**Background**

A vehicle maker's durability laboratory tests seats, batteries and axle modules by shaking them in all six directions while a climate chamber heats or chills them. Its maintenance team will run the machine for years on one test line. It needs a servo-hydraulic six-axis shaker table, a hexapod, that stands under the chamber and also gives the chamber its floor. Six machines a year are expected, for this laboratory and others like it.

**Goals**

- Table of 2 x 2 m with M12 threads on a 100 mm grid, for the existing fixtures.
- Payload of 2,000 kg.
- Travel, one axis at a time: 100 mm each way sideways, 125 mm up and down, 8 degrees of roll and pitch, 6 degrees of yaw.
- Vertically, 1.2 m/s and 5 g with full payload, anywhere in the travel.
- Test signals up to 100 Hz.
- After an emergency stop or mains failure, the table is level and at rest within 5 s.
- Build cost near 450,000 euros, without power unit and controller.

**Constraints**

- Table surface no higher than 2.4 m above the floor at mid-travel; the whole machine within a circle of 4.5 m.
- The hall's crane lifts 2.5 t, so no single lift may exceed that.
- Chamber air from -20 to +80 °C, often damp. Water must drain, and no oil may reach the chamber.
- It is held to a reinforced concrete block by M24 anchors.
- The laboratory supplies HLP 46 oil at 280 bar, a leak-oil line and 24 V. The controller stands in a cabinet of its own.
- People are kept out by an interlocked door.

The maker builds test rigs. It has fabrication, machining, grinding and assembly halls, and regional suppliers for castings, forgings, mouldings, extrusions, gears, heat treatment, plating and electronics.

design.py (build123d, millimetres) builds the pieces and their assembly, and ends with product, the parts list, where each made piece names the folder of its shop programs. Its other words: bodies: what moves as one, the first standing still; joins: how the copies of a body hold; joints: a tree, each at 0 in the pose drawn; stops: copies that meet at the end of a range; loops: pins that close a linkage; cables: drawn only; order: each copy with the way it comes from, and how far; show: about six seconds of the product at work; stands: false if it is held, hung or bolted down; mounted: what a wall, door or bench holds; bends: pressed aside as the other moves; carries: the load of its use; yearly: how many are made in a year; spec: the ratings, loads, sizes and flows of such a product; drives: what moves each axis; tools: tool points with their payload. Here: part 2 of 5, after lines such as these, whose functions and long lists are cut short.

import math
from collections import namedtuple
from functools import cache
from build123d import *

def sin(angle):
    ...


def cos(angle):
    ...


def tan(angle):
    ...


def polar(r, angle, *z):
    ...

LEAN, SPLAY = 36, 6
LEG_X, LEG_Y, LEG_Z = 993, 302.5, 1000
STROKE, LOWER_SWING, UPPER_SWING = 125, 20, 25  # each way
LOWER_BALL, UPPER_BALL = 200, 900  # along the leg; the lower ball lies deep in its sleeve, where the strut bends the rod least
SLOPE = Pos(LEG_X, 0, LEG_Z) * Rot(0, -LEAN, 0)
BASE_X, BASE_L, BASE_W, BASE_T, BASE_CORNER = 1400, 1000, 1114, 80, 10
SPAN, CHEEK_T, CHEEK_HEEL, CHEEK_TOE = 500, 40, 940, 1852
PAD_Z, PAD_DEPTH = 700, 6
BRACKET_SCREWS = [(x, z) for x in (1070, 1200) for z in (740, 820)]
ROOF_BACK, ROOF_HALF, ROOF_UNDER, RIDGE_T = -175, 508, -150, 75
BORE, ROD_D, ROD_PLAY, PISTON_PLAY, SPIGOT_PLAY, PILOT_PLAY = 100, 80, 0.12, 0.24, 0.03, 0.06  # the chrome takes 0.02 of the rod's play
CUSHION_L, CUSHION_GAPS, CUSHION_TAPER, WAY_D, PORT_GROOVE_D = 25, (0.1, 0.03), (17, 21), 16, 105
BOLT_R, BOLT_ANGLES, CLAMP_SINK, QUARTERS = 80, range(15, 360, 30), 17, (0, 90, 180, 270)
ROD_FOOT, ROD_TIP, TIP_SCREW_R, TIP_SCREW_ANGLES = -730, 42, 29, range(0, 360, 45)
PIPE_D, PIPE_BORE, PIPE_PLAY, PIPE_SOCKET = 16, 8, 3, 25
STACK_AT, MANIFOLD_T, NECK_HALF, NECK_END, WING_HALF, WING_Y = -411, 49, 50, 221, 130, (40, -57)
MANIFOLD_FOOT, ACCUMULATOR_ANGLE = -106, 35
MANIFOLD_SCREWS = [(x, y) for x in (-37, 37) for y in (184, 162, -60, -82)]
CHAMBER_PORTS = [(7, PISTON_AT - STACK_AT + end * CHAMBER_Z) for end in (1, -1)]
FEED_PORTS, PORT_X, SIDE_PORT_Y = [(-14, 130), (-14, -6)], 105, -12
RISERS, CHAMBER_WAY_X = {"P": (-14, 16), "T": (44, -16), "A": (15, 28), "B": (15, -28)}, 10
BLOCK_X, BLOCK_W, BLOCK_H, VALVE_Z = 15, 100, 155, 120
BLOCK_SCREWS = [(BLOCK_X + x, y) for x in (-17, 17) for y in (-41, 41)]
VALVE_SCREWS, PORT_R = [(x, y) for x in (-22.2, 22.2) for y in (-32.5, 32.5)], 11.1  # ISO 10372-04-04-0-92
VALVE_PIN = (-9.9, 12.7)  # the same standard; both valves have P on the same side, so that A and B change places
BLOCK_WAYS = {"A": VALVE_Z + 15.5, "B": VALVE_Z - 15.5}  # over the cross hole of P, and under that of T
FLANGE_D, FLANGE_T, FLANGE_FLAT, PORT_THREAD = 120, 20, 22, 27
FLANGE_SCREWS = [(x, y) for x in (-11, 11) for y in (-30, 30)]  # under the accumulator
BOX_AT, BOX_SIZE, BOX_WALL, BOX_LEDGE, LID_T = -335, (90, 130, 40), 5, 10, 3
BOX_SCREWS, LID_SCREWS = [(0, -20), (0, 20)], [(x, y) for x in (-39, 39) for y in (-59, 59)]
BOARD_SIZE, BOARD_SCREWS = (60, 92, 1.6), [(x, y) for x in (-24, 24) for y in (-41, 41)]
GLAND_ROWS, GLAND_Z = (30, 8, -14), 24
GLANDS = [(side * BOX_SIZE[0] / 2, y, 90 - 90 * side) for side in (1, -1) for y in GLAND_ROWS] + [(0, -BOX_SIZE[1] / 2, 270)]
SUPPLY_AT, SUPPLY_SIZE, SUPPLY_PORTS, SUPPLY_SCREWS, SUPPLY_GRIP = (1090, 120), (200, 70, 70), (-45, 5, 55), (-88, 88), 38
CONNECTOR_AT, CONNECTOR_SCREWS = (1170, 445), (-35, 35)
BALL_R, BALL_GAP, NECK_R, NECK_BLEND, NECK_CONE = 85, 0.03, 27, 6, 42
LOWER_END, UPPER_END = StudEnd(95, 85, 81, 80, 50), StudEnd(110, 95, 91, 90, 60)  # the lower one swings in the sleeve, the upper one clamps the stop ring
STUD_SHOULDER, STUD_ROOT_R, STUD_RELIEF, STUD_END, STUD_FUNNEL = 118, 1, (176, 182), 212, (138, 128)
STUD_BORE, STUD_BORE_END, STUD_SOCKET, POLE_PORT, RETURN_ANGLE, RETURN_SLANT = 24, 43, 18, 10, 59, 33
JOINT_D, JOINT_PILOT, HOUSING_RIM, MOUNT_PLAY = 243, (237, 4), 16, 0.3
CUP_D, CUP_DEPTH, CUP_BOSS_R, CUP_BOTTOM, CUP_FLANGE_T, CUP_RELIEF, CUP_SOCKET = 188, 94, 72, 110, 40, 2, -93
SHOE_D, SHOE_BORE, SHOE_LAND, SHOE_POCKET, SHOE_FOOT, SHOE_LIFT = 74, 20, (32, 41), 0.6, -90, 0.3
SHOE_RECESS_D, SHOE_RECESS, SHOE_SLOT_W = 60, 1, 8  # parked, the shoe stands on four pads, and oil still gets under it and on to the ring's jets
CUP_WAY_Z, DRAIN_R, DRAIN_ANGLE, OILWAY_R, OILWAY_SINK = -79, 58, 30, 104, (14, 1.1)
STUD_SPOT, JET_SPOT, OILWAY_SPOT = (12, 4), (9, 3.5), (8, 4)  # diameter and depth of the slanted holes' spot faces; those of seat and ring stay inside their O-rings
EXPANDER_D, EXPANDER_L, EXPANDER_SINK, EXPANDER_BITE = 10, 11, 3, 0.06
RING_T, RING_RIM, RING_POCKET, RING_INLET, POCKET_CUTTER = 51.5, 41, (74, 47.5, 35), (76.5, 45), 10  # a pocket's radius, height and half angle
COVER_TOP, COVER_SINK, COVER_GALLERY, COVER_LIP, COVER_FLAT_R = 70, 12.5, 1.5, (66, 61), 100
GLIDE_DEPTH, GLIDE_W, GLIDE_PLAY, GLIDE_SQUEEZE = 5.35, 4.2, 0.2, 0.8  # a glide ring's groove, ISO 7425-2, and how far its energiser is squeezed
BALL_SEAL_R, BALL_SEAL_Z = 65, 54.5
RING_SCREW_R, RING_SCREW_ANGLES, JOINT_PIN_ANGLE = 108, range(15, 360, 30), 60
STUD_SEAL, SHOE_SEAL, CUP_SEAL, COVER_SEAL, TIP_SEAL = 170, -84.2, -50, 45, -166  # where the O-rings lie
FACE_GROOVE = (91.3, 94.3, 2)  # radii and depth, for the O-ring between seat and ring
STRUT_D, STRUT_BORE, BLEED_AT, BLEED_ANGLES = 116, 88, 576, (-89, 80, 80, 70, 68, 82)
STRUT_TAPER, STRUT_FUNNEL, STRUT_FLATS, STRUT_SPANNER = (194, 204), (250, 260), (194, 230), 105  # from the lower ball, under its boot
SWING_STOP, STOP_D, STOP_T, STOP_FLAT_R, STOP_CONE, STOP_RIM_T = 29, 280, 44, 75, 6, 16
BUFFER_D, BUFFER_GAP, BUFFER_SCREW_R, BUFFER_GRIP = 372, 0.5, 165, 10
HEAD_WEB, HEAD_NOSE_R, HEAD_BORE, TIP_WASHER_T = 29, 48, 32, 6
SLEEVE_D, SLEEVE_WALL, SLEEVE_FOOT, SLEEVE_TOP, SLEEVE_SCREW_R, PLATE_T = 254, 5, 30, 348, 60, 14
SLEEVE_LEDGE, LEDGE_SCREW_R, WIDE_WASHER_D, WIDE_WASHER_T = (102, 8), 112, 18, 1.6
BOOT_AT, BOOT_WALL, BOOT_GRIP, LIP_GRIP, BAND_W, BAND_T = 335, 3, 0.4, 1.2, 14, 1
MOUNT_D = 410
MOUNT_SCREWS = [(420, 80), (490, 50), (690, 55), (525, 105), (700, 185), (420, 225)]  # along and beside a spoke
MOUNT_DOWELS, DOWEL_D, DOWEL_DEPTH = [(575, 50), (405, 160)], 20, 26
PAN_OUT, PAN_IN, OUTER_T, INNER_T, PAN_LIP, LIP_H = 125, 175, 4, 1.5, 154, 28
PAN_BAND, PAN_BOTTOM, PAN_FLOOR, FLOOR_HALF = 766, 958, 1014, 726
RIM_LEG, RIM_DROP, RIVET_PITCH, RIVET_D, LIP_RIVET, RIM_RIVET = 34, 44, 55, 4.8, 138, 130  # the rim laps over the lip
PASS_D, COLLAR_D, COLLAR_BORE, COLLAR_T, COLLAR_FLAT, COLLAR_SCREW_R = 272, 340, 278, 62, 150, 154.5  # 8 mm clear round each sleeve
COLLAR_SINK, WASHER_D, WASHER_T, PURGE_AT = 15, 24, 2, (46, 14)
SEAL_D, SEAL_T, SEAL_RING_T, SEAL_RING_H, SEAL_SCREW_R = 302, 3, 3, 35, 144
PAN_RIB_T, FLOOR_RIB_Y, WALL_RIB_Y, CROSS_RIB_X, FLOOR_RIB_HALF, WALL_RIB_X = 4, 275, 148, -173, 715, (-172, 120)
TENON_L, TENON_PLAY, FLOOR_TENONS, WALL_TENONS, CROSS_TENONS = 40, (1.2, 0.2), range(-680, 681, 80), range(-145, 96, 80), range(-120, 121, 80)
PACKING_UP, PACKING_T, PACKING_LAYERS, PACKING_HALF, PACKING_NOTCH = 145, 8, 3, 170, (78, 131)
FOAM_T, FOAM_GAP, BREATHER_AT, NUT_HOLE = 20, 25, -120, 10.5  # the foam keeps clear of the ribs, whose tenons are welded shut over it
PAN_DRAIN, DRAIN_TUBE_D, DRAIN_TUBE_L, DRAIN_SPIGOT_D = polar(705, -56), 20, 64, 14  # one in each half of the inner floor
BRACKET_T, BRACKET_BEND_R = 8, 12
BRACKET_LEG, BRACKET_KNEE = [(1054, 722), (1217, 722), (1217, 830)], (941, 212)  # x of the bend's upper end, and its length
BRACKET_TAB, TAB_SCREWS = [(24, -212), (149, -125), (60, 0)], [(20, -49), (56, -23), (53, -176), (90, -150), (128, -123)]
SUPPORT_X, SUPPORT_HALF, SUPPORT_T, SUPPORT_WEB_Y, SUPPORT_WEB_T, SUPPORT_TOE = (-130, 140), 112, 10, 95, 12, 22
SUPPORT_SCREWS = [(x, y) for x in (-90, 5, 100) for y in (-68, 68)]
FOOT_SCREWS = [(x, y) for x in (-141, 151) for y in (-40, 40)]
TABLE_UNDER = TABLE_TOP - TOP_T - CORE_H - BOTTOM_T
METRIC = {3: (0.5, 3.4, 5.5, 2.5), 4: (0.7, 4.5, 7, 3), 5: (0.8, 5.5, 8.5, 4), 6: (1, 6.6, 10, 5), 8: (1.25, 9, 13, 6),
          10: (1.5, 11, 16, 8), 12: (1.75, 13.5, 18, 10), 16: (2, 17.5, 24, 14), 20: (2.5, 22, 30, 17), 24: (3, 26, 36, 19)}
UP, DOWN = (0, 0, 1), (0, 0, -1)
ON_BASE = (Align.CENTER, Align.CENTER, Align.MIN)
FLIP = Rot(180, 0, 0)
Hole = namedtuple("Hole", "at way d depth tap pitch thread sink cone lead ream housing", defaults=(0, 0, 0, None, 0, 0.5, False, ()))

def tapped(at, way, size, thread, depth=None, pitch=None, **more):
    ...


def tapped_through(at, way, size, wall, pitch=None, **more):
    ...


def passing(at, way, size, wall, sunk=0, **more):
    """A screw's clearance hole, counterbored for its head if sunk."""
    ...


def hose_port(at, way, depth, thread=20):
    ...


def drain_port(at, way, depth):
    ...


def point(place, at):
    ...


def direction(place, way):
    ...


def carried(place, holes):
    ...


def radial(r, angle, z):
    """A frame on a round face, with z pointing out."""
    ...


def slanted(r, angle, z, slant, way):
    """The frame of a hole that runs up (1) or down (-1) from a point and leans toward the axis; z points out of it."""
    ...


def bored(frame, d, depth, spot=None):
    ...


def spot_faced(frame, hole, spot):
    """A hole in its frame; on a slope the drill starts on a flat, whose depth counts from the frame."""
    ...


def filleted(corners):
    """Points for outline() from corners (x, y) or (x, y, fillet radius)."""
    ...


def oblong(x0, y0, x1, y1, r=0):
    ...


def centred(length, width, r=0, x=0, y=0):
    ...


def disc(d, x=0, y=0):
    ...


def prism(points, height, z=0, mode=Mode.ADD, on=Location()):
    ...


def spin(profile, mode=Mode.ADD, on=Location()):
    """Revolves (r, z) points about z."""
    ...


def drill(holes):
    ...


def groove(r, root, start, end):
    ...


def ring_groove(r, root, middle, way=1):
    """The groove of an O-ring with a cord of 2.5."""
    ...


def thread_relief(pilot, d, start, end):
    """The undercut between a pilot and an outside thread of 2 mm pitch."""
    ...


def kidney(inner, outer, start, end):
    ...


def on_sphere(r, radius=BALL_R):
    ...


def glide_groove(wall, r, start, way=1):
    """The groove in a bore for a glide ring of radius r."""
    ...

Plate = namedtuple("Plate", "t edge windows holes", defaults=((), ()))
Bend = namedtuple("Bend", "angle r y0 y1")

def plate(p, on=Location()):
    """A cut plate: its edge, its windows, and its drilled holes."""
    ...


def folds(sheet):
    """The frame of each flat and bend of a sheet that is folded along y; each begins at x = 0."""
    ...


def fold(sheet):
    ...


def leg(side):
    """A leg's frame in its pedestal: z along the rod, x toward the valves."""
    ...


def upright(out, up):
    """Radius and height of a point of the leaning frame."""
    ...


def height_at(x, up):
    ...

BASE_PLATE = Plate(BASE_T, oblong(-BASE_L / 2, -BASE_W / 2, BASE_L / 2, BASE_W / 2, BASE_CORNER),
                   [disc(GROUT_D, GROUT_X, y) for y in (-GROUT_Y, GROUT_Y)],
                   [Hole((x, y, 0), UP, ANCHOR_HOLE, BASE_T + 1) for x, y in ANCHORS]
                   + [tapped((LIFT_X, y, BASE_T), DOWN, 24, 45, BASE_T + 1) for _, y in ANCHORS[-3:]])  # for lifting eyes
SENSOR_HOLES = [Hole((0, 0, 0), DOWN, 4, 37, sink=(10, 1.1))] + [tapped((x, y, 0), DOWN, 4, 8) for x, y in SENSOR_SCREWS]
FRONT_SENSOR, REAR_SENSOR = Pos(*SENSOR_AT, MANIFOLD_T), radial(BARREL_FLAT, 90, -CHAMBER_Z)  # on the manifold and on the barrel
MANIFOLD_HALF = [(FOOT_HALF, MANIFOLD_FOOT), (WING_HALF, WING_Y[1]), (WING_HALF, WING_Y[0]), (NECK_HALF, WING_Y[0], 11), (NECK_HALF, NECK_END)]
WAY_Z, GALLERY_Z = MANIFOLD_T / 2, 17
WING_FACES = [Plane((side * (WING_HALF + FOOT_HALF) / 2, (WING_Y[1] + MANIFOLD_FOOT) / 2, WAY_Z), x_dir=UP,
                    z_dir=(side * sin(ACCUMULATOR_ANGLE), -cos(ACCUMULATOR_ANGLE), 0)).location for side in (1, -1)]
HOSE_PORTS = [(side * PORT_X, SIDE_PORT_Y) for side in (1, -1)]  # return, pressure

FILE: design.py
GALLERIES = [(Plane((x, start, GALLERY_Z), z_dir=(0, start, 0)).location, abs(start - end)) for x, start, end in (
    (CHAMBER_WAY_X, NECK_END, RISERS["A"][1] - 4), (RISERS["P"][0], NECK_END, SIDE_PORT_Y + 2), (CHAMBER_WAY_X, MANIFOLD_FOOT, RISERS["B"][1] + 2))]
GALLERIES += [(Plane((start, SIDE_PORT_Y, WAY_Z), z_dir=(start, 0, 0)).location, abs(start - end))
              for start, end in ((WING_HALF, RISERS["T"][0] - 5), (-WING_HALF, RISERS["P"][0] + 4))]
MANIFOLD = Plate(MANIFOLD_T, filleted(MANIFOLD_HALF + [(-p[0], *p[1:]) for p in MANIFOLD_HALF[::-1]]), holes=(
    [passing((x, y, MANIFOLD_T), DOWN, 8, MANIFOLD_T, sunk=11) for x, y in MANIFOLD_SCREWS]
    + [tapped((x, y, MANIFOLD_T), DOWN, 8, 11, 14) for x, y in BLOCK_SCREWS]
    + [Hole((x, y, MANIFOLD_T), DOWN, WAY_D, 31, sink=(21, 1.5)) for x, y in RISERS.values()] + carried(FRONT_SENSOR, SENSOR_HOLES)
    + [Hole((x, y, 0), UP, WAY_D, GALLERY_Z + 1, sink=(23, 2)) for x, y in CHAMBER_PORTS]
    + [Hole((x, y, 0), UP, 8, GALLERY_Z + 1, sink=(17, 1.5)) for x, y in FEED_PORTS]
    + [h for face, depth in GALLERIES for h in carried(face, [tapped((0, 0, 0), DOWN, 18, 14.5, depth, pitch=1.5)])]
    + [hose_port((x, y, 0), UP, 25) for x, y in HOSE_PORTS]
    + [h for face in WING_FACES for h in carried(face, [Hole((0, 0, 0), DOWN, 16, 90, sink=(36, 2))]
                                                 + [tapped((x, y, 0), DOWN, 8, 16) for x, y in FLANGE_SCREWS])]))


@cache
def make_manifold():
    with BuildPart() as manifold:
        plate(MANIFOLD)
    return manifold.part


# Each servo valve works into its own end of the same four cross holes. P and T meet their risers; A and B reach theirs through a plugged hole each
VALVE_FACES = [Plane((BLOCK_X + side * BLOCK_W / 2, 0, VALVE_Z), x_dir=(0, 0, -side), z_dir=(side, 0, 0)).location for side in (1, -1)]
BLOCK_PLUGS = [Plane((BLOCK_X, side * BLOCK_W / 2, z), z_dir=(0, side, 0)).location for side, z in zip((1, -1), BLOCK_WAYS.values())]
RISER_DEPTHS = {"P": VALVE_Z + 4, "T": VALVE_Z + 4, **{name: z + 2 for name, z in BLOCK_WAYS.items()}}
VALVE_BLOCK = Plate(BLOCK_H, centred(BLOCK_W, BLOCK_W, x=BLOCK_X), holes=(
    [passing((x, y, BLOCK_H), DOWN, 8, BLOCK_H / 2, sunk=14) for x, y in BLOCK_SCREWS] + [passing((x, y, 0), UP, 8, BLOCK_H / 2) for x, y in BLOCK_SCREWS]
    + [Hole((*RISERS[name], 0), UP, WAY_D, depth) for name, depth in RISER_DEPTHS.items()]
    + [h for face in VALVE_FACES for h in carried(face, [Hole(polar(PORT_R, a, 0), DOWN, 8.2, BLOCK_W / 2 + 1) for a in QUARTERS]
                                                  + [tapped((x, y, 0), DOWN, 8, 20) for x, y in VALVE_SCREWS] + [Hole((*VALVE_PIN, 0), DOWN, 3.5, 3)])]
    + [h for plug in BLOCK_PLUGS for h in carried(plug, [tapped((0, 0, 0), DOWN, 16, 15, BLOCK_W / 2 + 5, pitch=1.5)])]
    + [Hole((-24, -28, BLOCK_H), DOWN, 4, 2)]))  # marks the limiting valve's side


@cache
def make_valve_block():
    with BuildPart() as block:
        plate(VALVE_BLOCK)
    return block.part


FLANGE_Y = math.sqrt(FLANGE_D ** 2 / 4 - FLANGE_FLAT ** 2)
ACCUMULATOR_FLANGE = Plate(FLANGE_T, [(-FLANGE_FLAT, -FLANGE_Y), (FLANGE_D / 2, 0, FLANGE_D / 2), (-FLANGE_FLAT, FLANGE_Y, FLANGE_D / 2)],
                           holes=[hose_port((0, 0, FLANGE_T), DOWN, FLANGE_T + 10, FLANGE_T + 4)]
                           + [passing((x, y, FLANGE_T), DOWN, 8, FLANGE_T, sunk=9) for x, y in FLANGE_SCREWS]
                           + [Hole((FLANGE_D / 2, 0, FLANGE_T / 2), (-1, 0, 0), 8, 12)])  # for a hook spanner


@cache
def make_accumulator_flange():
    with BuildPart() as flange:
        plate(ACCUMULATOR_FLANGE)
    return flange.part


SUPPLY_MOUTHS = [mouth for x in SUPPLY_PORTS for mouth in (((x, 0, SUPPLY_SIZE[2]), DOWN), ((x, SUPPLY_SIZE[1] / 2, 26), (0, -1, 0)))]
SUPPLY_BLOCK = Plate(SUPPLY_SIZE[2], centred(*SUPPLY_SIZE[:2]), holes=(
    [passing((x, 0, SUPPLY_SIZE[2]), DOWN, 8, SUPPLY_SIZE[2], sunk=SUPPLY_SIZE[2] - SUPPLY_GRIP) for x in SUPPLY_SCREWS]
    + [hose_port(*mouth, 48) for mouth in SUPPLY_MOUTHS[:4]] + [drain_port(*mouth, 52) for mouth in SUPPLY_MOUTHS[4:]]))
SUPPLY_PLACES = [Pos(SUPPLY_AT[0], side * SUPPLY_AT[1], BASE_T) * Rot(0, 0, 90 - 90 * side) for side in (-1, 1)]
CONNECTOR_PLACES = [Pos(CONNECTOR_AT[0], side * CONNECTOR_AT[1], BASE_T) for side in (-1, 1)]
BASE_PLATE.holes.extend(tapped(point(Pos(-BASE_X, 0, 0) * place, (x, 0, 0)), DOWN, size, 15)
                        for places, screws, size in ((SUPPLY_PLACES, SUPPLY_SCREWS, 8), (CONNECTOR_PLACES, CONNECTOR_SCREWS, 6)) for place in places for x in screws)


@cache
def make_supply_block():
    """The plant's pressure, return and leak pipes end in its side, a cylinder's hoses in its top."""
    with BuildPart() as block:
        plate(SUPPLY_BLOCK)
    return block.part


GLAND_PLACES = [Pos(x, y) * radial(0, angle, GLAND_Z) for x, y, angle in GLANDS]
BOX_POCKETS = [(centred(BOX_SIZE[0] - 2 * BOX_WALL, BOX_SIZE[1] - 2 * BOX_WALL, 16), BOX_LEDGE), (centred(66, 72, 9), BOX_WALL)]
JUNCTION_BOX = Plate(BOX_SIZE[2], centred(*BOX_SIZE[:2], 4), holes=(
    [tapped((x, y, BOX_SIZE[2]), DOWN, 3, 7) for x, y in LID_SCREWS] + [tapped_through((x, y, BOX_LEDGE), DOWN, 3, BOX_LEDGE) for x, y in BOARD_SCREWS]
    + [passing((x, y, BOX_WALL), DOWN, 6, BOX_WALL, cone=13.44) for x, y in BOX_SCREWS]
    + [h for place in GLAND_PLACES for h in carried(place, [tapped((0, 0, 0), DOWN, 12, 8, 11, pitch=1.5)])]))


@cache
def make_junction_box():
    with BuildPart() as box:
        plate(JUNCTION_BOX)
        for pocket, floor in BOX_POCKETS:
            prism(pocket, BOX_SIZE[2], floor, Mode.SUBTRACT)
    return box.part


BOX_LID = Plate(LID_T, JUNCTION_BOX.edge, [disc(METRIC[3][1], x, y) for x, y in LID_SCREWS])


@cache
def make_box_lid():
    with BuildPart() as lid:
        plate(BOX_LID)
    return lid.part


@cache
def make_terminal_board():
    """Joins the trunk to a cylinder's leads and fuses them; its lamp is for service, with the lid off."""
    with BuildPart() as board:
        Box(*BOARD_SIZE, align=ON_BASE)
        drill([Hole((x, y, 0), UP, 3.2, 2) for x, y in BOARD_SCREWS])
    return board.part


# ---------------------------------------------------------------- ball joints and struts
# The higher chamber's oil stands under a floating shoe, which presses the ball into the ring, always harder than the rod pushes, and takes up all
# tolerances. The ring's four pockets, together 1.8 times the shoe's area, have a jet each: they carry what is left over, push or pull, and the side load
STUD_R, BLEND_R = BALL_R - BALL_GAP, NECK_R + NECK_BLEND
BLEND_Z = on_sphere(BLEND_R, STUD_R + NECK_BLEND)
BLEND_START = tuple(v * STUD_R / (STUD_R + NECK_BLEND) for v in (BLEND_R, BLEND_Z))
BLEND_END = (BLEND_R - NECK_BLEND * sin(NECK_CONE), BLEND_Z + NECK_BLEND * cos(NECK_CONE))
STUD_HOLES = [h for angle in (90, 270)  # spent oil, between the seat's hollow and the room round the pipe
              for h in bored(slanted(STUD_R * sin(RETURN_ANGLE), angle, -STUD_R * cos(RETURN_ANGLE), RETURN_SLANT, 1), 10, 118, STUD_SPOT)]


def spanner_flats(across, start, end):
    for turn in (0, 180):
        prism(oblong(across / 2, -STRUT_D, STRUT_D, STRUT_D), end - start, start, Mode.SUBTRACT, Rot(0, 0, turn))


def stud_profile(size):
    collar, pilot, major, hollow = size.collar / 2, (size.pilot - PILOT_PLAY) / 2, size.thread / 2, size.hollow / 2
    return [(POLE_PORT / 2, -on_sphere(POLE_PORT / 2, STUD_R)), (STUD_R, 0, STUD_R), (*BLEND_START, STUD_R), (*BLEND_END, -NECK_BLEND),
            (collar, BLEND_END[1] + (collar - BLEND_END[0]) * tan(NECK_CONE)), (collar, STUD_SHOULDER),
            (pilot + STUD_ROOT_R, STUD_SHOULDER), (pilot, STUD_SHOULDER + STUD_ROOT_R, -STUD_ROOT_R), *ring_groove(pilot, size.pilot / 2 - 2, STUD_SEAL),
            *thread_relief(pilot, size.thread, *STUD_RELIEF), (major, STUD_END - 2), (major - 2, STUD_END),
            (hollow + 1, STUD_END), (hollow, STUD_END - 1), (hollow, STUD_FUNNEL[0]), (STUD_BORE / 2 + 1, STUD_FUNNEL[1]), (STUD_BORE / 2, STUD_FUNNEL[1]),
            (STUD_BORE / 2, STUD_BORE_END), (PIPE_D / 2, STUD_BORE_END - 0.3 * (STUD_BORE - PIPE_D)), (PIPE_D / 2, STUD_SOCKET), (POLE_PORT / 2, STUD_SOCKET)]


def ball_stud(size):
    """200 kN, two and a half times the leg's force, stretch its long hollow shank and keep the shoulder shut.
    The neck never meets the cover, and bears 320 MPa when the buffer is pressed home."""
    with BuildPart() as stud:
        spin(stud_profile(size))
        spanner_flats(size.spanner, BLEND_END[1], STUD_SHOULDER)
        drill(STUD_HOLES)
    return stud.part


@cache
def make_ball_stud():
    return ball_stud(LOWER_END)


@cache
def make_upper_stud():
    return ball_stud(UPPER_END)


SHOE_R, SHOE_FLOOR, SHOE_POCKET_R = (SHOE_D - PILOT_PLAY) / 2, SHOE_FOOT - SHOE_LIFT, BALL_R + SHOE_POCKET
SHOE_FACE = [(SHOE_LAND[1], -on_sphere(SHOE_LAND[1])), (SHOE_LAND[0], -on_sphere(SHOE_LAND[0]), -BALL_R)]
BALL_SHOE = [(SHOE_BORE / 2, SHOE_FOOT + SHOE_RECESS), (SHOE_RECESS_D / 2, SHOE_FOOT + SHOE_RECESS), (SHOE_RECESS_D / 2, SHOE_FOOT),
             (SHOE_R - 2, SHOE_FOOT), (SHOE_R, SHOE_FOOT + 2), *ring_groove(SHOE_R, SHOE_D / 2 - 2, SHOE_SEAL), (SHOE_R, -79.5), (SHOE_LAND[1], -76.5),
             *SHOE_FACE, (SHOE_LAND[0], -on_sphere(SHOE_LAND[0], SHOE_POCKET_R)), (SHOE_BORE / 2, -on_sphere(SHOE_BORE / 2, SHOE_POCKET_R), -SHOE_POCKET_R)]


@cache
def make_ball_shoe():
    """Its pocket balances 97 % of its thrust, and is open to the ball's port over the whole range."""
    with BuildPart() as shoe:
        spin(BALL_SHOE)
        for angle in QUARTERS:
            prism(oblong(0, -SHOE_SLOT_W / 2, SHOE_D, SHOE_SLOT_W / 2), SHOE_RECESS, SHOE_FOOT, Mode.SUBTRACT, Rot(0, 0, angle))
    return shoe.part


CUP_R, JOINT_R, RIM_BORE_R, HOLLOW_R, MOUTH_R = (CUP_D - PILOT_PLAY) / 2, JOINT_D / 2, JOINT_PILOT[0] / 2, BALL_R + CUP_RELIEF, BALL_R + 0.15
UPPER_CUP_R = (CUP_D - MOUNT_PLAY) / 2
SEAT_BACK = [(CUP_BOSS_R - 1, -CUP_BOTTOM), (CUP_BOSS_R, 1 - CUP_BOTTOM), (CUP_BOSS_R, -CUP_DEPTH), (CUP_R - 1, -CUP_DEPTH)]
SEAT_FRONT = [(JOINT_R - 1, -CUP_FLANGE_T), (JOINT_R, 1 - CUP_FLANGE_T), (JOINT_R, JOINT_PILOT[1]),
              (RIM_BORE_R + 0.5, JOINT_PILOT[1]), (RIM_BORE_R, JOINT_PILOT[1] - 0.5), (RIM_BORE_R, 0), (MOUTH_R, 0),
              (MOUTH_R, -on_sphere(MOUTH_R, HOLLOW_R)), (48, -on_sphere(48, HOLLOW_R), -HOLLOW_R),  # hollow for the spent oil
              (SHOE_D / 2 + 1, -80), (SHOE_D / 2, -82), (SHOE_D / 2, SHOE_FLOOR)]
UPPER_SEAT = [(0, -CUP_BOTTOM), *SEAT_BACK, (UPPER_CUP_R, 3 - CUP_DEPTH), (UPPER_CUP_R, -CUP_FLANGE_T), *SEAT_FRONT, (0, SHOE_FLOOR)]
BALL_SEAT = [(PIPE_D / 2 + 1, -CUP_BOTTOM), *SEAT_BACK, (CUP_R, 3 - CUP_DEPTH), *ring_groove(CUP_R, CUP_D / 2 - 2, CUP_SEAL), (CUP_R, -CUP_FLANGE_T), *SEAT_FRONT,
             (POLE_PORT / 2, SHOE_FLOOR), (POLE_PORT / 2, CUP_SOCKET), (PIPE_D / 2, CUP_SOCKET), (PIPE_D / 2, 2 - CUP_BOTTOM)]
SEAT_WAYS, SEAT_JETS = [slanted(CUP_R, a, CUP_WAY_Z, 77, -1) for a in QUARTERS], [slanted(OILWAY_R, a, 0, 24, -1) for a in QUARTERS]
OILWAYS, JOINT_PIN = [polar(OILWAY_R, a) for a in (*QUARTERS, DRAIN_ANGLE)], polar(RING_SCREW_R, JOINT_PIN_ANGLE, 0)
SEAT_OILWAYS = ([h for way in SEAT_WAYS for h in bored(way, EXPANDER_D, EXPANDER_SINK + EXPANDER_L) + bored(way, 6.8, 62)]  # from under the shoe; the plug sits on the step
                + [h for jet in SEAT_JETS for h in spot_faced(jet, tapped((0, 0, 3), DOWN, 8, 15, 95), JET_SPOT)]  # on to the ring's pockets
                + bored(slanted(OILWAY_R, DRAIN_ANGLE, -OILWAY_SINK[1], 40, -1), 6, 46, OILWAY_SPOT))  # from the cover's gallery
SEAT_SCREW_HOLES = [passing(polar(RING_SCREW_R, a, 0), DOWN, 12, CUP_FLANGE_T) for a in RING_SCREW_ANGLES]
SEAT_PIN_HOLE, SEAT_DRAIN = Hole(JOINT_PIN, DOWN, 8, 12, ream=True), Hole(polar(DRAIN_R, 45, -CUP_BOTTOM), UP, 10, 52)


def ball_seat(profile, *drain):
    with BuildPart() as seat:
        spin(profile)
        spin(oblong(FACE_GROOVE[0], -FACE_GROOVE[2], FACE_GROOVE[1], 0), Mode.SUBTRACT)
        for at in OILWAYS:
            prism(disc(OILWAY_SINK[0], *at), -OILWAY_SINK[1], mode=Mode.SUBTRACT)
        drill([*drain, SEAT_PIN_HOLE, *SEAT_OILWAYS, *SEAT_SCREW_HOLES])
    return seat.part


@cache
def make_ball_seat():
    """The lower seat takes the rod's pipe, and lets both joints' spent oil down into the rod."""
    return ball_seat(BALL_SEAT, SEAT_DRAIN)


@cache
def make_upper_seat():
    return ball_seat(UPPER_SEAT)


RING_PILOT_R, RING_MOUTH, GLIDE_R = RIM_BORE_R - PILOT_PLAY / 2, on_sphere(RING_T - 0.7), BALL_R + GLIDE_DEPTH
RING_FACE = [(RING_MOUTH, RING_T - 0.7), (on_sphere(GLIDE_W), GLIDE_W, -BALL_R)]
RETAINING_RING = [(GLIDE_R, 0), (RING_PILOT_R - 0.5, 0), (RING_PILOT_R, 0.5), (RING_PILOT_R, JOINT_PILOT[1] + 1), (JOINT_R, JOINT_PILOT[1] + 1),
                  (JOINT_R, RING_RIM - 1), (JOINT_R - 1, RING_RIM), (CUP_R, RING_RIM), *ring_groove(CUP_R, CUP_D / 2 - 2, COVER_SEAL),
                  (CUP_R, RING_T - 1), (CUP_R - 1, RING_T), (RING_MOUTH, RING_T), *RING_FACE, (GLIDE_R, GLIDE_W)]
RING_SCREW_HOLES = [passing(polar(RING_SCREW_R, a, 0), UP, 12, RING_RIM) for a in RING_SCREW_ANGLES]
RING_HOLES = ([h for a in QUARTERS for h in bored(slanted(OILWAY_R, a, 0, 30, 1), 4.5, 49, OILWAY_SPOT)]
              + bored(slanted(OILWAY_R, DRAIN_ANGLE, 0, 22, 1), 6, 59, OILWAY_SPOT) + RING_SCREW_HOLES + [Hole(JOINT_PIN, UP, 8.2, 10)])


@cache
def make_retaining_ring():
    outer, height, half = RING_POCKET
    with BuildPart() as ring:
        spin(RETAINING_RING)
        for angle in QUARTERS:
            prism(kidney(outer - POCKET_CUTTER, outer, angle - half, angle + half), height, mode=Mode.SUBTRACT)
            prism(disc(POCKET_CUTTER, *polar(RING_INLET[0], angle)), RING_INLET[1], mode=Mode.SUBTRACT)
        drill(RING_HOLES)
    return ring.part


COVER_LANDING = [(JOINT_R, (STUD_SHOULDER - JOINT_R * sin(SWING_STOP)) / cos(SWING_STOP)), ((STUD_SHOULDER - COVER_TOP * cos(SWING_STOP)) / sin(SWING_STOP), COVER_TOP)]
COVER_UNDER = RING_T + COVER_GALLERY
JOINT_COVER = [(CUP_D / 2 + 1, RING_RIM), (JOINT_R - 1, RING_RIM), (JOINT_R, RING_RIM + 1), *COVER_LANDING, (COVER_FLAT_R, COVER_TOP), COVER_LIP,
               *glide_groove(COVER_LIP[0], BALL_SEAL_R, BALL_SEAL_Z, -1),  # the seal's edge wipes the ball's oil back into the gallery
               (on_sphere(COVER_UNDER, BALL_R + 0.5), COVER_UNDER), (CUP_D / 2, COVER_UNDER), (CUP_D / 2, RING_RIM + 2)]

COVER_HOLES = ([passing(polar(RING_SCREW_R, a, COVER_TOP), DOWN, 12, COVER_TOP - RING_RIM, sunk=COVER_SINK) for a in RING_SCREW_ANGLES]
               + [tapped(polar(LEDGE_SCREW_R, a, COVER_TOP), DOWN, 6, 14, COVER_TOP - RING_RIM + 1) for a in QUARTERS])


@cache
def make_joint_cover():
    """Spreads the twelve screws' load over the bronze ring, holds the ball's seal, and backs up the buffer."""
    with BuildPart() as cover:
        spin(JOINT_COVER)
        drill(COVER_HOLES)
    return cover.part


STOP_BORE_R, STOP_TOP, STOP_RIM_Z = UPPER_END.pilot / 2, STUD_SHOULDER + STOP_T, STUD_SHOULDER + (STOP_D / 2 - STOP_FLAT_R) * tan(STOP_CONE)
STOP_RING = filleted([(STOP_BORE_R + 1, STUD_SHOULDER), (STOP_FLAT_R, STUD_SHOULDER), (STOP_D / 2, STOP_RIM_Z, 4), (STOP_D / 2, STOP_RIM_Z + STOP_RIM_T),
                      (STRUT_D / 2 + 4, STOP_TOP), (STOP_BORE_R + 0.5, STOP_TOP), (STOP_BORE_R, STOP_TOP - 0.5), (STOP_BORE_R, STUD_SHOULDER + 3)])


@cache
def make_stop_ring():
    """A dish between the upper stud's shoulder and the strut: it takes the stop's moment into the strut, past the neck."""
    with BuildPart() as ring:
        spin(STOP_RING)
    return ring.part


def buffer_top(r):
    """The stop ring's cone lies just clear of the buffer at the end of the range."""
    x, _, z = point(Rot(0, UPPER_SWING, 0), (STOP_FLAT_R, 0, STUD_SHOULDER))
    return (r, z - BUFFER_GAP - (r - x) * tan(UPPER_SWING - STOP_CONE))


MOUNT_BORE_R = JOINT_R + 1
BUFFER_FACE = [buffer_top(BUFFER_D / 2), buffer_top(MOUNT_BORE_R)]
BUFFER_H, BUFFER_SCREWS = BUFFER_FACE[1][1] - HOUSING_RIM, [polar(BUFFER_SCREW_R, a + 45) for a in QUARTERS]
BUFFER_HOLES = [Hole((x, y, HOUSING_RIM + BUFFER_H), DOWN, METRIC[6][1], BUFFER_H + 1, sink=(WIDE_WASHER_D + 1, BUFFER_H - BUFFER_GRIP)) for x, y in BUFFER_SCREWS]


@cache
def make_stop_buffer():
    """Polyurethane of 65 Shore D."""
    with BuildPart() as buffer:
        spin([(MOUNT_BORE_R, HOUSING_RIM), (BUFFER_D / 2, HOUSING_RIM), *BUFFER_FACE])
        drill(BUFFER_HOLES)
    return buffer.part


# A seat bears on its flange alone, and stands clear of its housing's floors
HOUSING_STEP, HOUSING_FLOOR, HOUSING_WELL_R = -CUP_DEPTH - CUP_RELIEF, -CUP_BOTTOM - CUP_RELIEF, CUP_BOSS_R + CUP_RELIEF
HOUSING = [(CUP_D / 2 + 1, -CUP_FLANGE_T), (CUP_D / 2, -CUP_FLANGE_T - 1), (CUP_D / 2, HOUSING_STEP), (HOUSING_WELL_R, HOUSING_STEP), (HOUSING_WELL_R, HOUSING_FLOOR)]
HOUSING_HOLES = [tapped(polar(RING_SCREW_R, a, -CUP_FLANGE_T), DOWN, 12, 26, 30) for a in RING_SCREW_ANGLES]
NOSE_Z, WEB_Z, SLEEVE_R = SLEEVE_FOOT - LOWER_BALL, ROD_TIP - LOWER_BALL, SLEEVE_D / 2 - SLEEVE_WALL
STEM_Z, WEB_TOP = NOSE_Z + PLATE_T, WEB_Z + HEAD_WEB
ROD_HEAD = [(ROD_D / 2 + 0.5, NOSE_Z), (HEAD_NOSE_R - 1, NOSE_Z), (HEAD_NOSE_R, NOSE_Z + 1), (HEAD_NOSE_R, STEM_Z), (75, STEM_Z), (SLEEVE_R - 0.2, -100),
            (SLEEVE_R - 0.2, -CUP_FLANGE_T - 1), (SLEEVE_R - 1.2, -CUP_FLANGE_T), *HOUSING, (ROD_D / 2 + 1, HOUSING_FLOOR), (ROD_D / 2 + 1, WEB_TOP),
            (HEAD_BORE / 2, WEB_TOP), (HEAD_BORE / 2, WEB_Z), (ROD_D / 2, WEB_Z), *ring_groove(ROD_D / 2, ROD_D / 2 + 2, TIP_SEAL, -1), (ROD_D / 2, NOSE_Z + 0.5)]
ROD_HEAD_HOLES = (HOUSING_HOLES + [tapped(polar(SLEEVE_SCREW_R, a + 45, STEM_Z), UP, 8, 19) for a in QUARTERS]
                  + [passing(polar(TIP_SCREW_R, a, WEB_Z), UP, 12, HEAD_WEB) for a in TIP_SCREW_ANGLES])


@cache
def make_rod_head():
    """Piloted on the rod and drawn on to its end face by eight screws, with 520 kN."""
    with BuildPart() as head:
        spin(ROD_HEAD)
        drill(ROD_HEAD_HOLES)
    return head.part


TIP_WASHER = Plate(TIP_WASHER_T, disc(ROD_D + 1), [disc(HEAD_BORE)], [passing(polar(TIP_SCREW_R, a, 0), UP, 12, TIP_WASHER_T) for a in TIP_SCREW_ANGLES])


@cache
def make_tip_washer():
    with BuildPart() as washer:
        plate(TIP_WASHER)
    return washer.part


SLEEVE_L, PLATE_R, LEDGE_Z = SLEEVE_TOP - SLEEVE_FOOT, SLEEVE_R + 2.5, COVER_TOP - NOSE_Z
SLEEVE = [(PLATE_R, 0), (SLEEVE_D / 2 - 1, 0), (SLEEVE_D / 2, 2), (SLEEVE_D / 2, SLEEVE_L - 0.5), (SLEEVE_D / 2 - 0.5, SLEEVE_L), (SLEEVE_R + 3.5, SLEEVE_L), (SLEEVE_R, SLEEVE_L - 7),
          *groove(SLEEVE_R, SLEEVE_LEDGE[0], LEDGE_Z + SLEEVE_LEDGE[1], LEDGE_Z), (SLEEVE_R, PLATE_T + 4), (PLATE_R, PLATE_T + 1)]
SLEEVE_HOLES = [passing(polar(LEDGE_SCREW_R, a, LEDGE_Z + SLEEVE_LEDGE[1]), DOWN, 6, SLEEVE_LEDGE[1]) for a in QUARTERS]


@cache
def make_sleeve():
    """Hangs on the lower joint's cover, insulates the joint, and runs through the pan's felt ring."""
    with BuildPart() as sleeve:
        spin(SLEEVE)
        drill(SLEEVE_HOLES)
    return sleeve.part


SLEEVE_PLATE = [(HEAD_NOSE_R + 0.1, 0), (88, 0), (90, 2), (90, 5), (108, 5), (110, 9), (PLATE_R - 0.2, 9), (PLATE_R - 0.2, PLATE_T), (HEAD_NOSE_R + 0.1, PLATE_T)]
SLEEVE_PLATE_HOLES = [passing(polar(SLEEVE_SCREW_R, a + 45, 0), UP, 8, PLATE_T, sunk=9) for a in QUARTERS]


@cache
def make_sleeve_plate():
    with BuildPart() as end:
        spin(SLEEVE_PLATE)
        drill(SLEEVE_PLATE_HOLES)
    return end.part


STRUT_AT = (LOWER_BALL + UPPER_BALL) / 2
STRUT_HALF, STRUT_THREAD = UPPER_BALL - STRUT_AT, (STUD_RELIEF[1] - 2, STUD_END + 3)


def strut_end(end, face, d, size):
    """The lower (-1) or upper (1) end, from the outside into the bore; its face is measured from the ball."""
    (start, stop), pilot, major = STRUT_THREAD, size.pilot / 2, size.thread / 2
    return [(r, end * (STRUT_HALF - z)) for r, z in ((d / 2, face + 0.5), (d / 2 - 0.5, face), (pilot + 1, face), (pilot, face + 3), (pilot, start - 0.5),
                                                     (major, start), *groove(major, pilot, stop, stop + 6), (major - 1, stop + 6))]


STRUT = [(STRUT_BORE / 2, STRUT_FUNNEL[1] - STRUT_HALF), (LOWER_END.thread / 2 - 1, STRUT_FUNNEL[0] - STRUT_HALF),
         *strut_end(-1, STUD_SHOULDER, LOWER_END.collar, LOWER_END)[::-1], (LOWER_END.collar / 2, STRUT_TAPER[0] - STRUT_HALF),  # slim where it swings in the sleeve
         (STRUT_D / 2, STRUT_TAPER[1] - STRUT_HALF), *strut_end(1, STOP_TOP, STRUT_D, UPPER_END)]
STRUT_HOLES = [tapped((STRUT_D / 2, 0, BLEED_AT - STRUT_AT), (-1, 0, 0), 10, 11, 16, pitch=1, sink=(20, 1))]


@cache
def make_strut():
    with BuildPart() as strut:
        spin(STRUT)
        spanner_flats(STRUT_SPANNER, *[z - STRUT_HALF for z in STRUT_FLATS])
        drill(STRUT_HOLES)
    return strut.part


PIPE_STEADY = Plate(10, disc(STRUT_BORE), [disc(PIPE_D)] + [disc(20, *polar(26, a)) for a in QUARTERS])


@cache
def make_pipe_steady():
    """Keeps the strut's pipe from ringing; the spent oil passes through it."""
    with BuildPart() as steady:
        plate(PIPE_STEADY)
    return steady.part


# Boots, dry dust covers: the outer face from the rim over the fold to the lip that rides on the strut, then the inner face back
LOWER_R, UPPER_R, GRIP_R = SLEEVE_D / 2, MOUNT_D / 2, STRUT_D / 2 - LIP_GRIP
LOWER_BOOT = ([(139, -7), (139, -2), (LOWER_R + BOOT_WALL, -2), (LOWER_R + BOOT_WALL, 17), (LOWER_R + 1.5, 149, 33), (70, 149, 22), (63, 113, 8), (GRIP_R, 108)],
              [(GRIP_R, 104), (65.7, 111.5, 11), (72.4, 146, 19), (LOWER_R - 1.5, 146, 30), (LOWER_R - BOOT_GRIP, 17), (LOWER_R - BOOT_GRIP, -7)])
UPPER_BOOT = ([(UPPER_R + 6, -18), (UPPER_R + 6, -14), (UPPER_R + BOOT_WALL, -14), (UPPER_R + BOOT_WALL, 70, 300), (190, 176, 55), (GRIP_R, 176)],  # a flat lip, clear of the stop ring
              [(GRIP_R, 173), (187.5, 173, 52), (UPPER_R - BOOT_GRIP, 70, 297), (UPPER_R - BOOT_GRIP, -18)])


@cache
def make_lower_boot():
    with BuildPart() as boot:
        spin(filleted(LOWER_BOOT[0] + LOWER_BOOT[1]))
    return boot.part


@cache
def make_upper_boot():
    with BuildPart() as boot:
        spin(filleted(UPPER_BOOT[0] + UPPER_BOOT[1]))
    return boot.part


UPPER_JOINT = Pos(0, 0, UPPER_BALL) * FLIP


def spoke_frame(side):
    """The table's underside, x along the spoke over a pair of mounts, as a mount sees it."""
    return (leg(side) * UPPER_JOINT).inverse() * Rot(0, 0, side * 60) * Pos(0, 0, TABLE_UNDER)


def mount_faces(side):
    """The faces toward the table and toward the other mount of the pair."""
    frame = spoke_frame(side)
    return Plane(frame), Plane(point(frame, (0, -side * 0.5, 0)), z_dir=direction(frame, (0, side, 0)))


def mount_holes(side):
    return carried(spoke_frame(side), [tapped((x, -side * y, 0), DOWN, 16, 46, 50) for x, y in MOUNT_SCREWS]
                   + [Hole((x, -side * y, 0), DOWN, DOWEL_D, DOWEL_DEPTH, ream=True) for x, y in MOUNT_DOWELS])


MOUNT_FACE_HOLES = HOUSING_HOLES + [tapped((x, y, HOUSING_RIM), DOWN, 6, 16) for x, y in BUFFER_SCREWS]


def mount(side):
    with BuildPart() as wedge:
        prism(disc(MOUNT_D), -MOUNT_D, HOUSING_RIM)
        for face in mount_faces(side):
            split(bisect_by=face, keep=Keep.BOTTOM)
        spin([(MOUNT_BORE_R, HOUSING_RIM), (MOUNT_BORE_R, -CUP_FLANGE_T), *HOUSING, (0, HOUSING_FLOOR), (0, HOUSING_RIM)], Mode.SUBTRACT)
        drill(MOUNT_FACE_HOLES + mount_holes(side))
    return wedge.part


@cache
def make_left_mount():
    return mount(-1)


@cache
def make_right_mount():
    return mount(1)


# ---------------------------------------------------------------- pan
def mitre(out, up):
    """Half a wall's width at a point of its section, less the welder's gap."""
    return upright(out, up)[0] * tan(30) - 0.1


def out_at(x, up):
    return (x - LEG_X + up * sin(LEAN)) / cos(LEAN)


def passage(side, up):
    """Where a leg crosses a layer of the wall."""
    return Pos(0, side * (LEG_Y + up * tan(SPLAY)), up)


def collar_place(side):
    return passage(side, PAN_OUT - COLLAR_T / 2) * Pos(0, 0, -COLLAR_T / 2)


def mortise(x, y, across=False):
    """A slot for the tenon of a rib that runs along x, or across."""
    length, width = (PAN_RIB_T, TENON_L) if across else (TENON_L, PAN_RIB_T)
    return centred(length + 2 * TENON_PLAY[0], width + 2 * TENON_PLAY[1], x=x, y=y)


def tapered(length, start, end):
    return [(0, -start), (length, -end), (length, end), (0, start)]


SKIN_R, RIM_R = 5, 2
BAND_SETBACK = SKIN_R * tan((90 - LEAN) / 2)
SKIN_START, SKIN_END = out_at(PAN_BAND, PAN_OUT) + BAND_SETBACK, PAN_LIP - INNER_T - OUTER_T - SKIN_R
BAND_H = height_at(PAN_BAND, PAN_OUT) - BAND_SETBACK - PAN_BOTTOM - INNER_T
BAND_HALF, KNEE_HALF = (PAN_BAND - OUTER_T) * tan(30) - 0.1, mitre(SKIN_END, PAN_OUT + OUTER_T)
OUTER_PLACE = Pos(PAN_BAND, 0, PAN_BOTTOM + INNER_T) * Rot(0, -90, 0)
RIVET_ROW = [RIVET_PITCH * k for k in range(-10, 11)]
COLLAR_SCREWS = [polar(COLLAR_SCREW_R, a) for a in (60, 180, 300)]
SEAL_SCREWS = [polar(SEAL_SCREW_R, a + 45) for a in QUARTERS]
WALL_MORTISES = [(x, side * WALL_RIB_Y) for x in WALL_TENONS for side in (-1, 1)]
PACKING_H = PACKING_LAYERS * PACKING_T
PACKING_Y = [passage(side, PACKING_UP + PACKING_H / 2).position.Y for side in (-1, 1)]
BRACKET_ANGLE = math.degrees(math.acos(sin(LEAN) * sin(60)))


def bracket_place(side):
    """A side bracket's frame in its pedestal: y along its bend, x up its leg, z away from the cheek."""
    y = SPAN + CHEEK_T - PAD_DEPTH
    knee = Vector(BRACKET_KNEE[0], side * y, height_at(BRACKET_KNEE[0] * cos(60) + y * sin(60), PAN_OUT))
    rising = Vector(-sin(LEAN) * cos(60), 0, cos(LEAN)).normalized()
    return Plane(knee - rising * (BRACKET_BEND_R + BRACKET_T) * tan(BRACKET_ANGLE / 2), x_dir=rising, z_dir=(0, side, 0)).location


def bracket_sheet(side):
    def flat(p):
        return point(bracket_place(side).inverse(), (p[0], 0, p[1]))[:2]
    low = -side * BRACKET_KNEE[1]
    return [Plate(BRACKET_T, [(0, 0), (0, low), *map(flat, BRACKET_LEG)], [disc(12, *flat(p)) for p in BRACKET_SCREWS]),
            Bend(BRACKET_ANGLE, BRACKET_BEND_R, min(low, 0), max(low, 0)),
            Plate(BRACKET_T, [(0, 0), (0, low), *[(x, side * y) for x, y in BRACKET_TAB]],
                  holes=[Hole((x, side * y, 0), UP, 10, BRACKET_T + 1) for x, y in TAB_SCREWS])]


def tab_screws(side):
    tab = bracket_place(side) * folds(bracket_sheet(side))[2]
    return [tab * Pos(x, side * y, BRACKET_T) for x, y in TAB_SCREWS]


@cache
def make_left_bracket():
    with BuildPart() as bracket:
        fold(bracket_sheet(-1))
    return bracket.part


@cache
def make_right_bracket():
    with BuildPart() as bracket:
        fold(bracket_sheet(1))
    return bracket.part


def weld_nuts(legs):
    """Where a wall's outer skin has nuts inside it, for collars and support or for the brackets."""
    if legs:
        return [point(collar_place(side), p)[:2] for side in (-1, 1) for p in COLLAR_SCREWS] + SUPPORT_SCREWS
    return [point(SLOPE.inverse() * Rot(0, 0, -side * 60) * at, (0, 0, -BRACKET_T))[:2] for side in (-1, 1) for at in tab_screws(side)]


def outer_sheet(legs):
    """The outer skin of a wall with or without legs: upright band, slope, lip."""
    windows = ([disc(PASS_D, -SKIN_START, passage(side, PAN_OUT).position.Y) for side in (-1, 1) if legs]
               + [disc(NUT_HOLE, x - SKIN_START, y) for x, y in weld_nuts(legs)] + [mortise(x - SKIN_START, y) for x, y in WALL_MORTISES if not legs])
    lip_start = PAN_OUT + OUTER_T + SKIN_R
    lip = tapered(PAN_OUT + LIP_H - lip_start, KNEE_HALF, mitre(SKIN_END + SKIN_R, PAN_OUT + LIP_H))
    lip[2:2] = [p for y in PACKING_Y if legs for p in groove(lip[1][0], PACKING_UP - lip_start, y - PACKING_HALF, y + PACKING_HALF)]
    return [Plate(OUTER_T, tapered(BAND_H, BAND_HALF, BAND_HALF)), Bend(LEAN - 90, SKIN_R, -BAND_HALF, BAND_HALF),
            Plate(OUTER_T, tapered(SKIN_END - SKIN_START, mitre(SKIN_START, PAN_OUT + OUTER_T), KNEE_HALF), windows),
            Bend(90, SKIN_R, -KNEE_HALF, KNEE_HALF),
            Plate(OUTER_T, lip, holes=[Hole((LIP_RIVET - lip_start, y, 0), UP, RIVET_D + 0.2, OUTER_T + 1) for y in RIVET_ROW])]


@cache
def make_outer_leg_skin():
    with BuildPart() as skin:
        fold(outer_sheet(True))
    return skin.part


@cache
def make_outer_plain_skin():
    with BuildPart() as skin:
        fold(outer_sheet(False))
    return skin.part


INNER_UP = PAN_IN - INNER_T
INNER_START = (PAN_FLOOR - LEG_Z - INNER_UP * cos(LEAN)) / sin(LEAN)
BREATHER_SCREWS = (-17, 17)


def rim_rivets(legs):
    return [y for y in RIVET_ROW if not legs or abs(abs(y) - passage(1, PAN_IN).position.Y) > 90]


def wall_layer(t, up, start, end, gap=0):
    """The edge of a flat layer of a wall, between its mitres."""
    return [(x, side * (mitre(x, up + t) - gap)) for x, side in ((start, -1), (end, -1), (end, 1), (start, 1))]


def rivet_holes(row):
    return [disc(RIVET_D + 0.2, RIM_RIVET, y) for y in row]


INNER_PLAIN_SKIN = Plate(INNER_T, wall_layer(INNER_T, INNER_UP, INNER_START, SKIN_END), rivet_holes(RIVET_ROW) + [mortise(*p) for p in WALL_MORTISES])
SILL = wall_layer(INNER_T, INNER_UP, INNER_START, CROSS_RIB_X)
INNER_LEG_SKIN = Plate(INNER_T, SILL[:2] + groove(CROSS_RIB_X, SKIN_END, -WALL_RIB_Y, WALL_RIB_Y) + SILL[2:],
                       rivet_holes(y for y in RIVET_ROW if abs(y) < WALL_RIB_Y) + [mortise(CROSS_RIB_X, y, True) for y in CROSS_TENONS]
                       + [disc(12, BREATHER_AT)] + [disc(2.7, BREATHER_AT, y) for y in BREATHER_SCREWS])
LEG_PANEL = Plate(INNER_T, [(CROSS_RIB_X, WALL_RIB_Y), (SKIN_END, WALL_RIB_Y), *wall_layer(INNER_T, INNER_UP, CROSS_RIB_X, SKIN_END)[2:]],
                  rivet_holes(y for y in rim_rivets(True) if y > WALL_RIB_Y)
                  + [disc(d, *point(passage(1, PAN_IN), p)[:2]) for d, spots in ((PASS_D, [(0, 0)]), (2.7, SEAL_SCREWS)) for p in spots])


@cache
def make_inner_leg_skin():
    with BuildPart() as skin:
        plate(INNER_LEG_SKIN)
    return skin.part


@cache
def make_leg_panel():
    with BuildPart() as panel:
        plate(LEG_PANEL)
    return panel.part


@cache
def make_inner_plain_skin():
    with BuildPart() as skin:
        plate(INNER_PLAIN_SKIN)
    return skin.part


def pan_rib(start, end, height, upper, lower=()):
    """A strip between the skins, whose tenons stand flush in their slots."""
    def edge(tenons, shoulder, tip):
        return [(start, shoulder), *[(x, y) for at in tenons for y, x in groove(shoulder, tip, at - TENON_L / 2, at + TENON_L / 2)], (end, shoulder)]
    return Plate(PAN_RIB_T, edge(lower, 0, -OUTER_T) + edge(upper, height, height + INNER_T)[::-1])


WALL_HOLLOW = INNER_UP - PAN_OUT - OUTER_T
FLOOR_RIB = pan_rib(-FLOOR_RIB_HALF, FLOOR_RIB_HALF, PAN_FLOOR - PAN_BOTTOM - 2 * INNER_T, FLOOR_TENONS)
WALL_RIB, CROSS_RIB = pan_rib(*WALL_RIB_X, WALL_HOLLOW, WALL_TENONS, WALL_TENONS), pan_rib(-400, 400, WALL_HOLLOW, CROSS_TENONS)


@cache
def make_floor_rib():
    with BuildPart() as strip:
        plate(FLOOR_RIB)
    return strip.part


@cache
def make_wall_rib():
    with BuildPart() as strip:
        plate(WALL_RIB)
    return strip.part


@cache
def make_cross_rib():
    with BuildPart() as strip:
        plate(CROSS_RIB)
    return strip.part


RIM_END = PAN_LIP - INNER_T - RIM_R
RIM_PLACE = SLOPE * Pos(RIM_END - RIM_LEG, 0, PAN_IN)


def rim_sheet(legs):
    top, knee = PAN_IN + INNER_T, mitre(RIM_END, PAN_IN + INNER_T)
    edge = tapered(RIM_LEG, mitre(RIM_END - RIM_LEG, top), knee)
    chord, middle = on_sphere(RIM_END - RIM_LEG, PASS_D / 2), passage(1, PAN_IN).position.Y
    edge += [p for y in (middle, -middle) for p in ((0, y + chord), (0, y - chord, -PASS_D / 2)) if legs]
    return [Plate(INNER_T, edge, [disc(RIVET_D + 0.2, RIM_RIVET - RIM_END + RIM_LEG, y) for y in rim_rivets(legs)]), Bend(-90, RIM_R, -knee, knee),
            Plate(INNER_T, tapered(RIM_DROP - RIM_R, mitre(RIM_END + RIM_R, PAN_IN - RIM_R), mitre(RIM_END + RIM_R, PAN_IN - RIM_DROP)),
                  [disc(RIVET_D + 0.2, PAN_IN - RIM_R - LIP_RIVET, y) for y in RIVET_ROW]
                  + [centred(PACKING_H, 2 * PACKING_HALF, x=PAN_IN - RIM_R - PACKING_UP - PACKING_H / 2, y=y) for y in PACKING_Y if legs])]


@cache
def make_leg_rim():
    with BuildPart() as rim:
        fold(rim_sheet(True))
    return rim.part


@cache
def make_plain_rim():
    with BuildPart() as rim:
        fold(rim_sheet(False))
    return rim.part


def half_hexagon(apothem):
    return tapered(apothem, apothem / cos(30), apothem * tan(30))


def slits(start, end, y):
    """Room for two ribs, cut in from a layer's first edge."""
    return [p for middle in (y, -y) for p in groove(start, end + 2, middle + FOAM_GAP, middle - FOAM_GAP)]


FLOOR_SHEET = Plate(INNER_T, half_hexagon(FLOOR_HALF),  # two halves, for the sheet's width
                    [mortise(x, side * FLOOR_RIB_Y) for x in FLOOR_TENONS if x > 0 for side in (-1, 1)] + [disc(DRAIN_SPIGOT_D + 0.4, *PAN_DRAIN)])
BOTTOM_SHEET = Plate(INNER_T, half_hexagon(PAN_BAND + 4), [disc(DRAIN_TUBE_D + 4, *PAN_DRAIN)])  # the hollow drains round the tube
FOAM_SPAN, FOAM_HALF = (CROSS_RIB_X + FOAM_GAP, 138), 146
FLOOR_FOAM = Plate(FOAM_T, half_hexagon(FLOOR_HALF + 10) + slits(0, FLOOR_RIB_HALF, FLOOR_RIB_Y), [disc(DRAIN_TUBE_D + 4, *PAN_DRAIN)])
PLAIN_FOAM = Plate(FOAM_T, wall_layer(FOAM_T, PAN_OUT + OUTER_T + FOAM_T, *FOAM_SPAN, 3) + slits(FOAM_SPAN[0], WALL_RIB_X[1], WALL_RIB_Y),
                   [disc(20, *p) for p in weld_nuts(False)])
PACKING_EDGE = [(0, PASS_D / 2), (0, PACKING_HALF), (PAN_LIP, PACKING_HALF), *groove(PAN_LIP, PAN_LIP - 4, *PACKING_NOTCH[::-1])]
LEG_PACKING = Plate(PACKING_T, [(PASS_D / 2, 0, -PASS_D / 2), (0, -PASS_D / 2, -PASS_D / 2), *[(x, -y) for x, y in PACKING_EDGE[1:]], *PACKING_EDGE[::-1]])
LEG_FOAM = Plate(FOAM_T, oblong(FOAM_SPAN[0], -FOAM_HALF, FOAM_SPAN[1], FOAM_HALF), [disc(20, *p) for p in SUPPORT_SCREWS] + [centred(20, 44, 9, BREATHER_AT)])


@cache
def make_floor_sheet():
    with BuildPart() as sheet:
        plate(FLOOR_SHEET)
    return sheet.part


@cache
def make_bottom_sheet():
    with BuildPart() as sheet:
        plate(BOTTOM_SHEET)
    return sheet.part


DRAIN_TUBE = [(0, -DRAIN_TUBE_L), (DRAIN_TUBE_D / 2 - 1, -DRAIN_TUBE_L), (DRAIN_TUBE_D / 2, 1 - DRAIN_TUBE_L), (DRAIN_TUBE_D / 2, -INNER_T),
              (DRAIN_SPIGOT_D / 2, -INNER_T), (DRAIN_SPIGOT_D / 2, 0), (0, 0)]
DRAIN_TUBE_HOLES = [tapped((0, 0, -DRAIN_TUBE_L), UP, 10, 11, DRAIN_TUBE_L + 1, pitch=1)]


@cache
def make_drain_tube():
    """Welded flush into the inner floor, it leads water and oil out through the insulation."""
    with BuildPart() as tube:
        spin(DRAIN_TUBE)
        drill(DRAIN_TUBE_HOLES)
    return tube.part


@cache
def make_floor_foam():
    with BuildPart() as foam:
        plate(FLOOR_FOAM)
    return foam.part


@cache
def make_leg_foam():
    with BuildPart() as foam:
        plate(LEG_FOAM)
    return foam.part


@cache
def make_plain_foam():
    with BuildPart() as foam:
        plate(PLAIN_FOAM)
    return foam.part


@cache
def make_leg_packing():
    """Three layers are pushed in through the rim's window, and close the wall's hollow in front of a leg."""
    with BuildPart() as foam:
        plate(LEG_PACKING)
    return foam.part


COLLAR_CHORD = on_sphere(COLLAR_FLAT, COLLAR_D / 2)
COLLAR = Plate(COLLAR_T, [(COLLAR_FLAT, COLLAR_CHORD), (-COLLAR_D / 2, 0, COLLAR_D / 2), (COLLAR_FLAT, -COLLAR_CHORD, COLLAR_D / 2)], [disc(COLLAR_BORE)],
               [Hole((x, y, 0), UP, METRIC[8][1], COLLAR_T + 1, sink=(WASHER_D + 1, COLLAR_SINK)) for x, y in COLLAR_SCREWS]
               + [tapped(polar(COLLAR_D / 2, *PURGE_AT), polar(-1, PURGE_AT[0], 0), 10, 24, 36, sink=(20, 1))])  # port for dry purge air, blanked by a screw


@cache
def make_collar():
    with BuildPart() as collar:
        plate(COLLAR)
    return collar.part


GAP_SEAL = Plate(SEAL_T, disc(SEAL_D), [disc(SLEEVE_D + 2)] + [disc(4, *p) for p in SEAL_SCREWS])
SEAL_RING = Plate(SEAL_RING_H, disc(SEAL_D), [disc(PASS_D)],
                  [Hole((x, y, SEAL_RING_H), DOWN, 4, SEAL_RING_H + 1, sink=(9, SEAL_RING_H - SEAL_RING_T)) for x, y in SEAL_SCREWS])
SEAL_RING_FACE = Plane(Pos(0, 0, SEAL_RING_T + SEAL_D / 2 * tan(SPLAY)) * Rot(-SPLAY, 0, 0))


@cache
def make_gap_seal():
    with BuildPart() as seal:
        plate(GAP_SEAL)
    return seal.part


@cache
def make_seal_ring():
    """A wedge that holds the felt down; its face is square to the leg, and the boot clears it at the stroke's end."""
    with BuildPart() as ring:
        plate(SEAL_RING)
        split(bisect_by=SEAL_RING_FACE, keep=Keep.BOTTOM)
    return ring.part


SUPPORT_FOOT_UP = ROOF_UNDER + RIDGE_T
SUPPORT_H = PAN_OUT - SUPPORT_FOOT_UP - 2 * SUPPORT_T
SUPPORT_TOP = Plate(SUPPORT_T, oblong(SUPPORT_X[0], -SUPPORT_HALF, SUPPORT_X[1], SUPPORT_HALF, 3), [disc(10, *p) for p in SUPPORT_SCREWS])
SUPPORT_FOOT = Plate(SUPPORT_T, oblong(SUPPORT_X[0] - SUPPORT_TOE - 6, -SUPPORT_HALF, SUPPORT_X[1] + SUPPORT_TOE + 6, SUPPORT_HALF, 3),
                     [disc(11, *p) for p in FOOT_SCREWS] + [oblong(-110, -84, 120, 84, 12)])
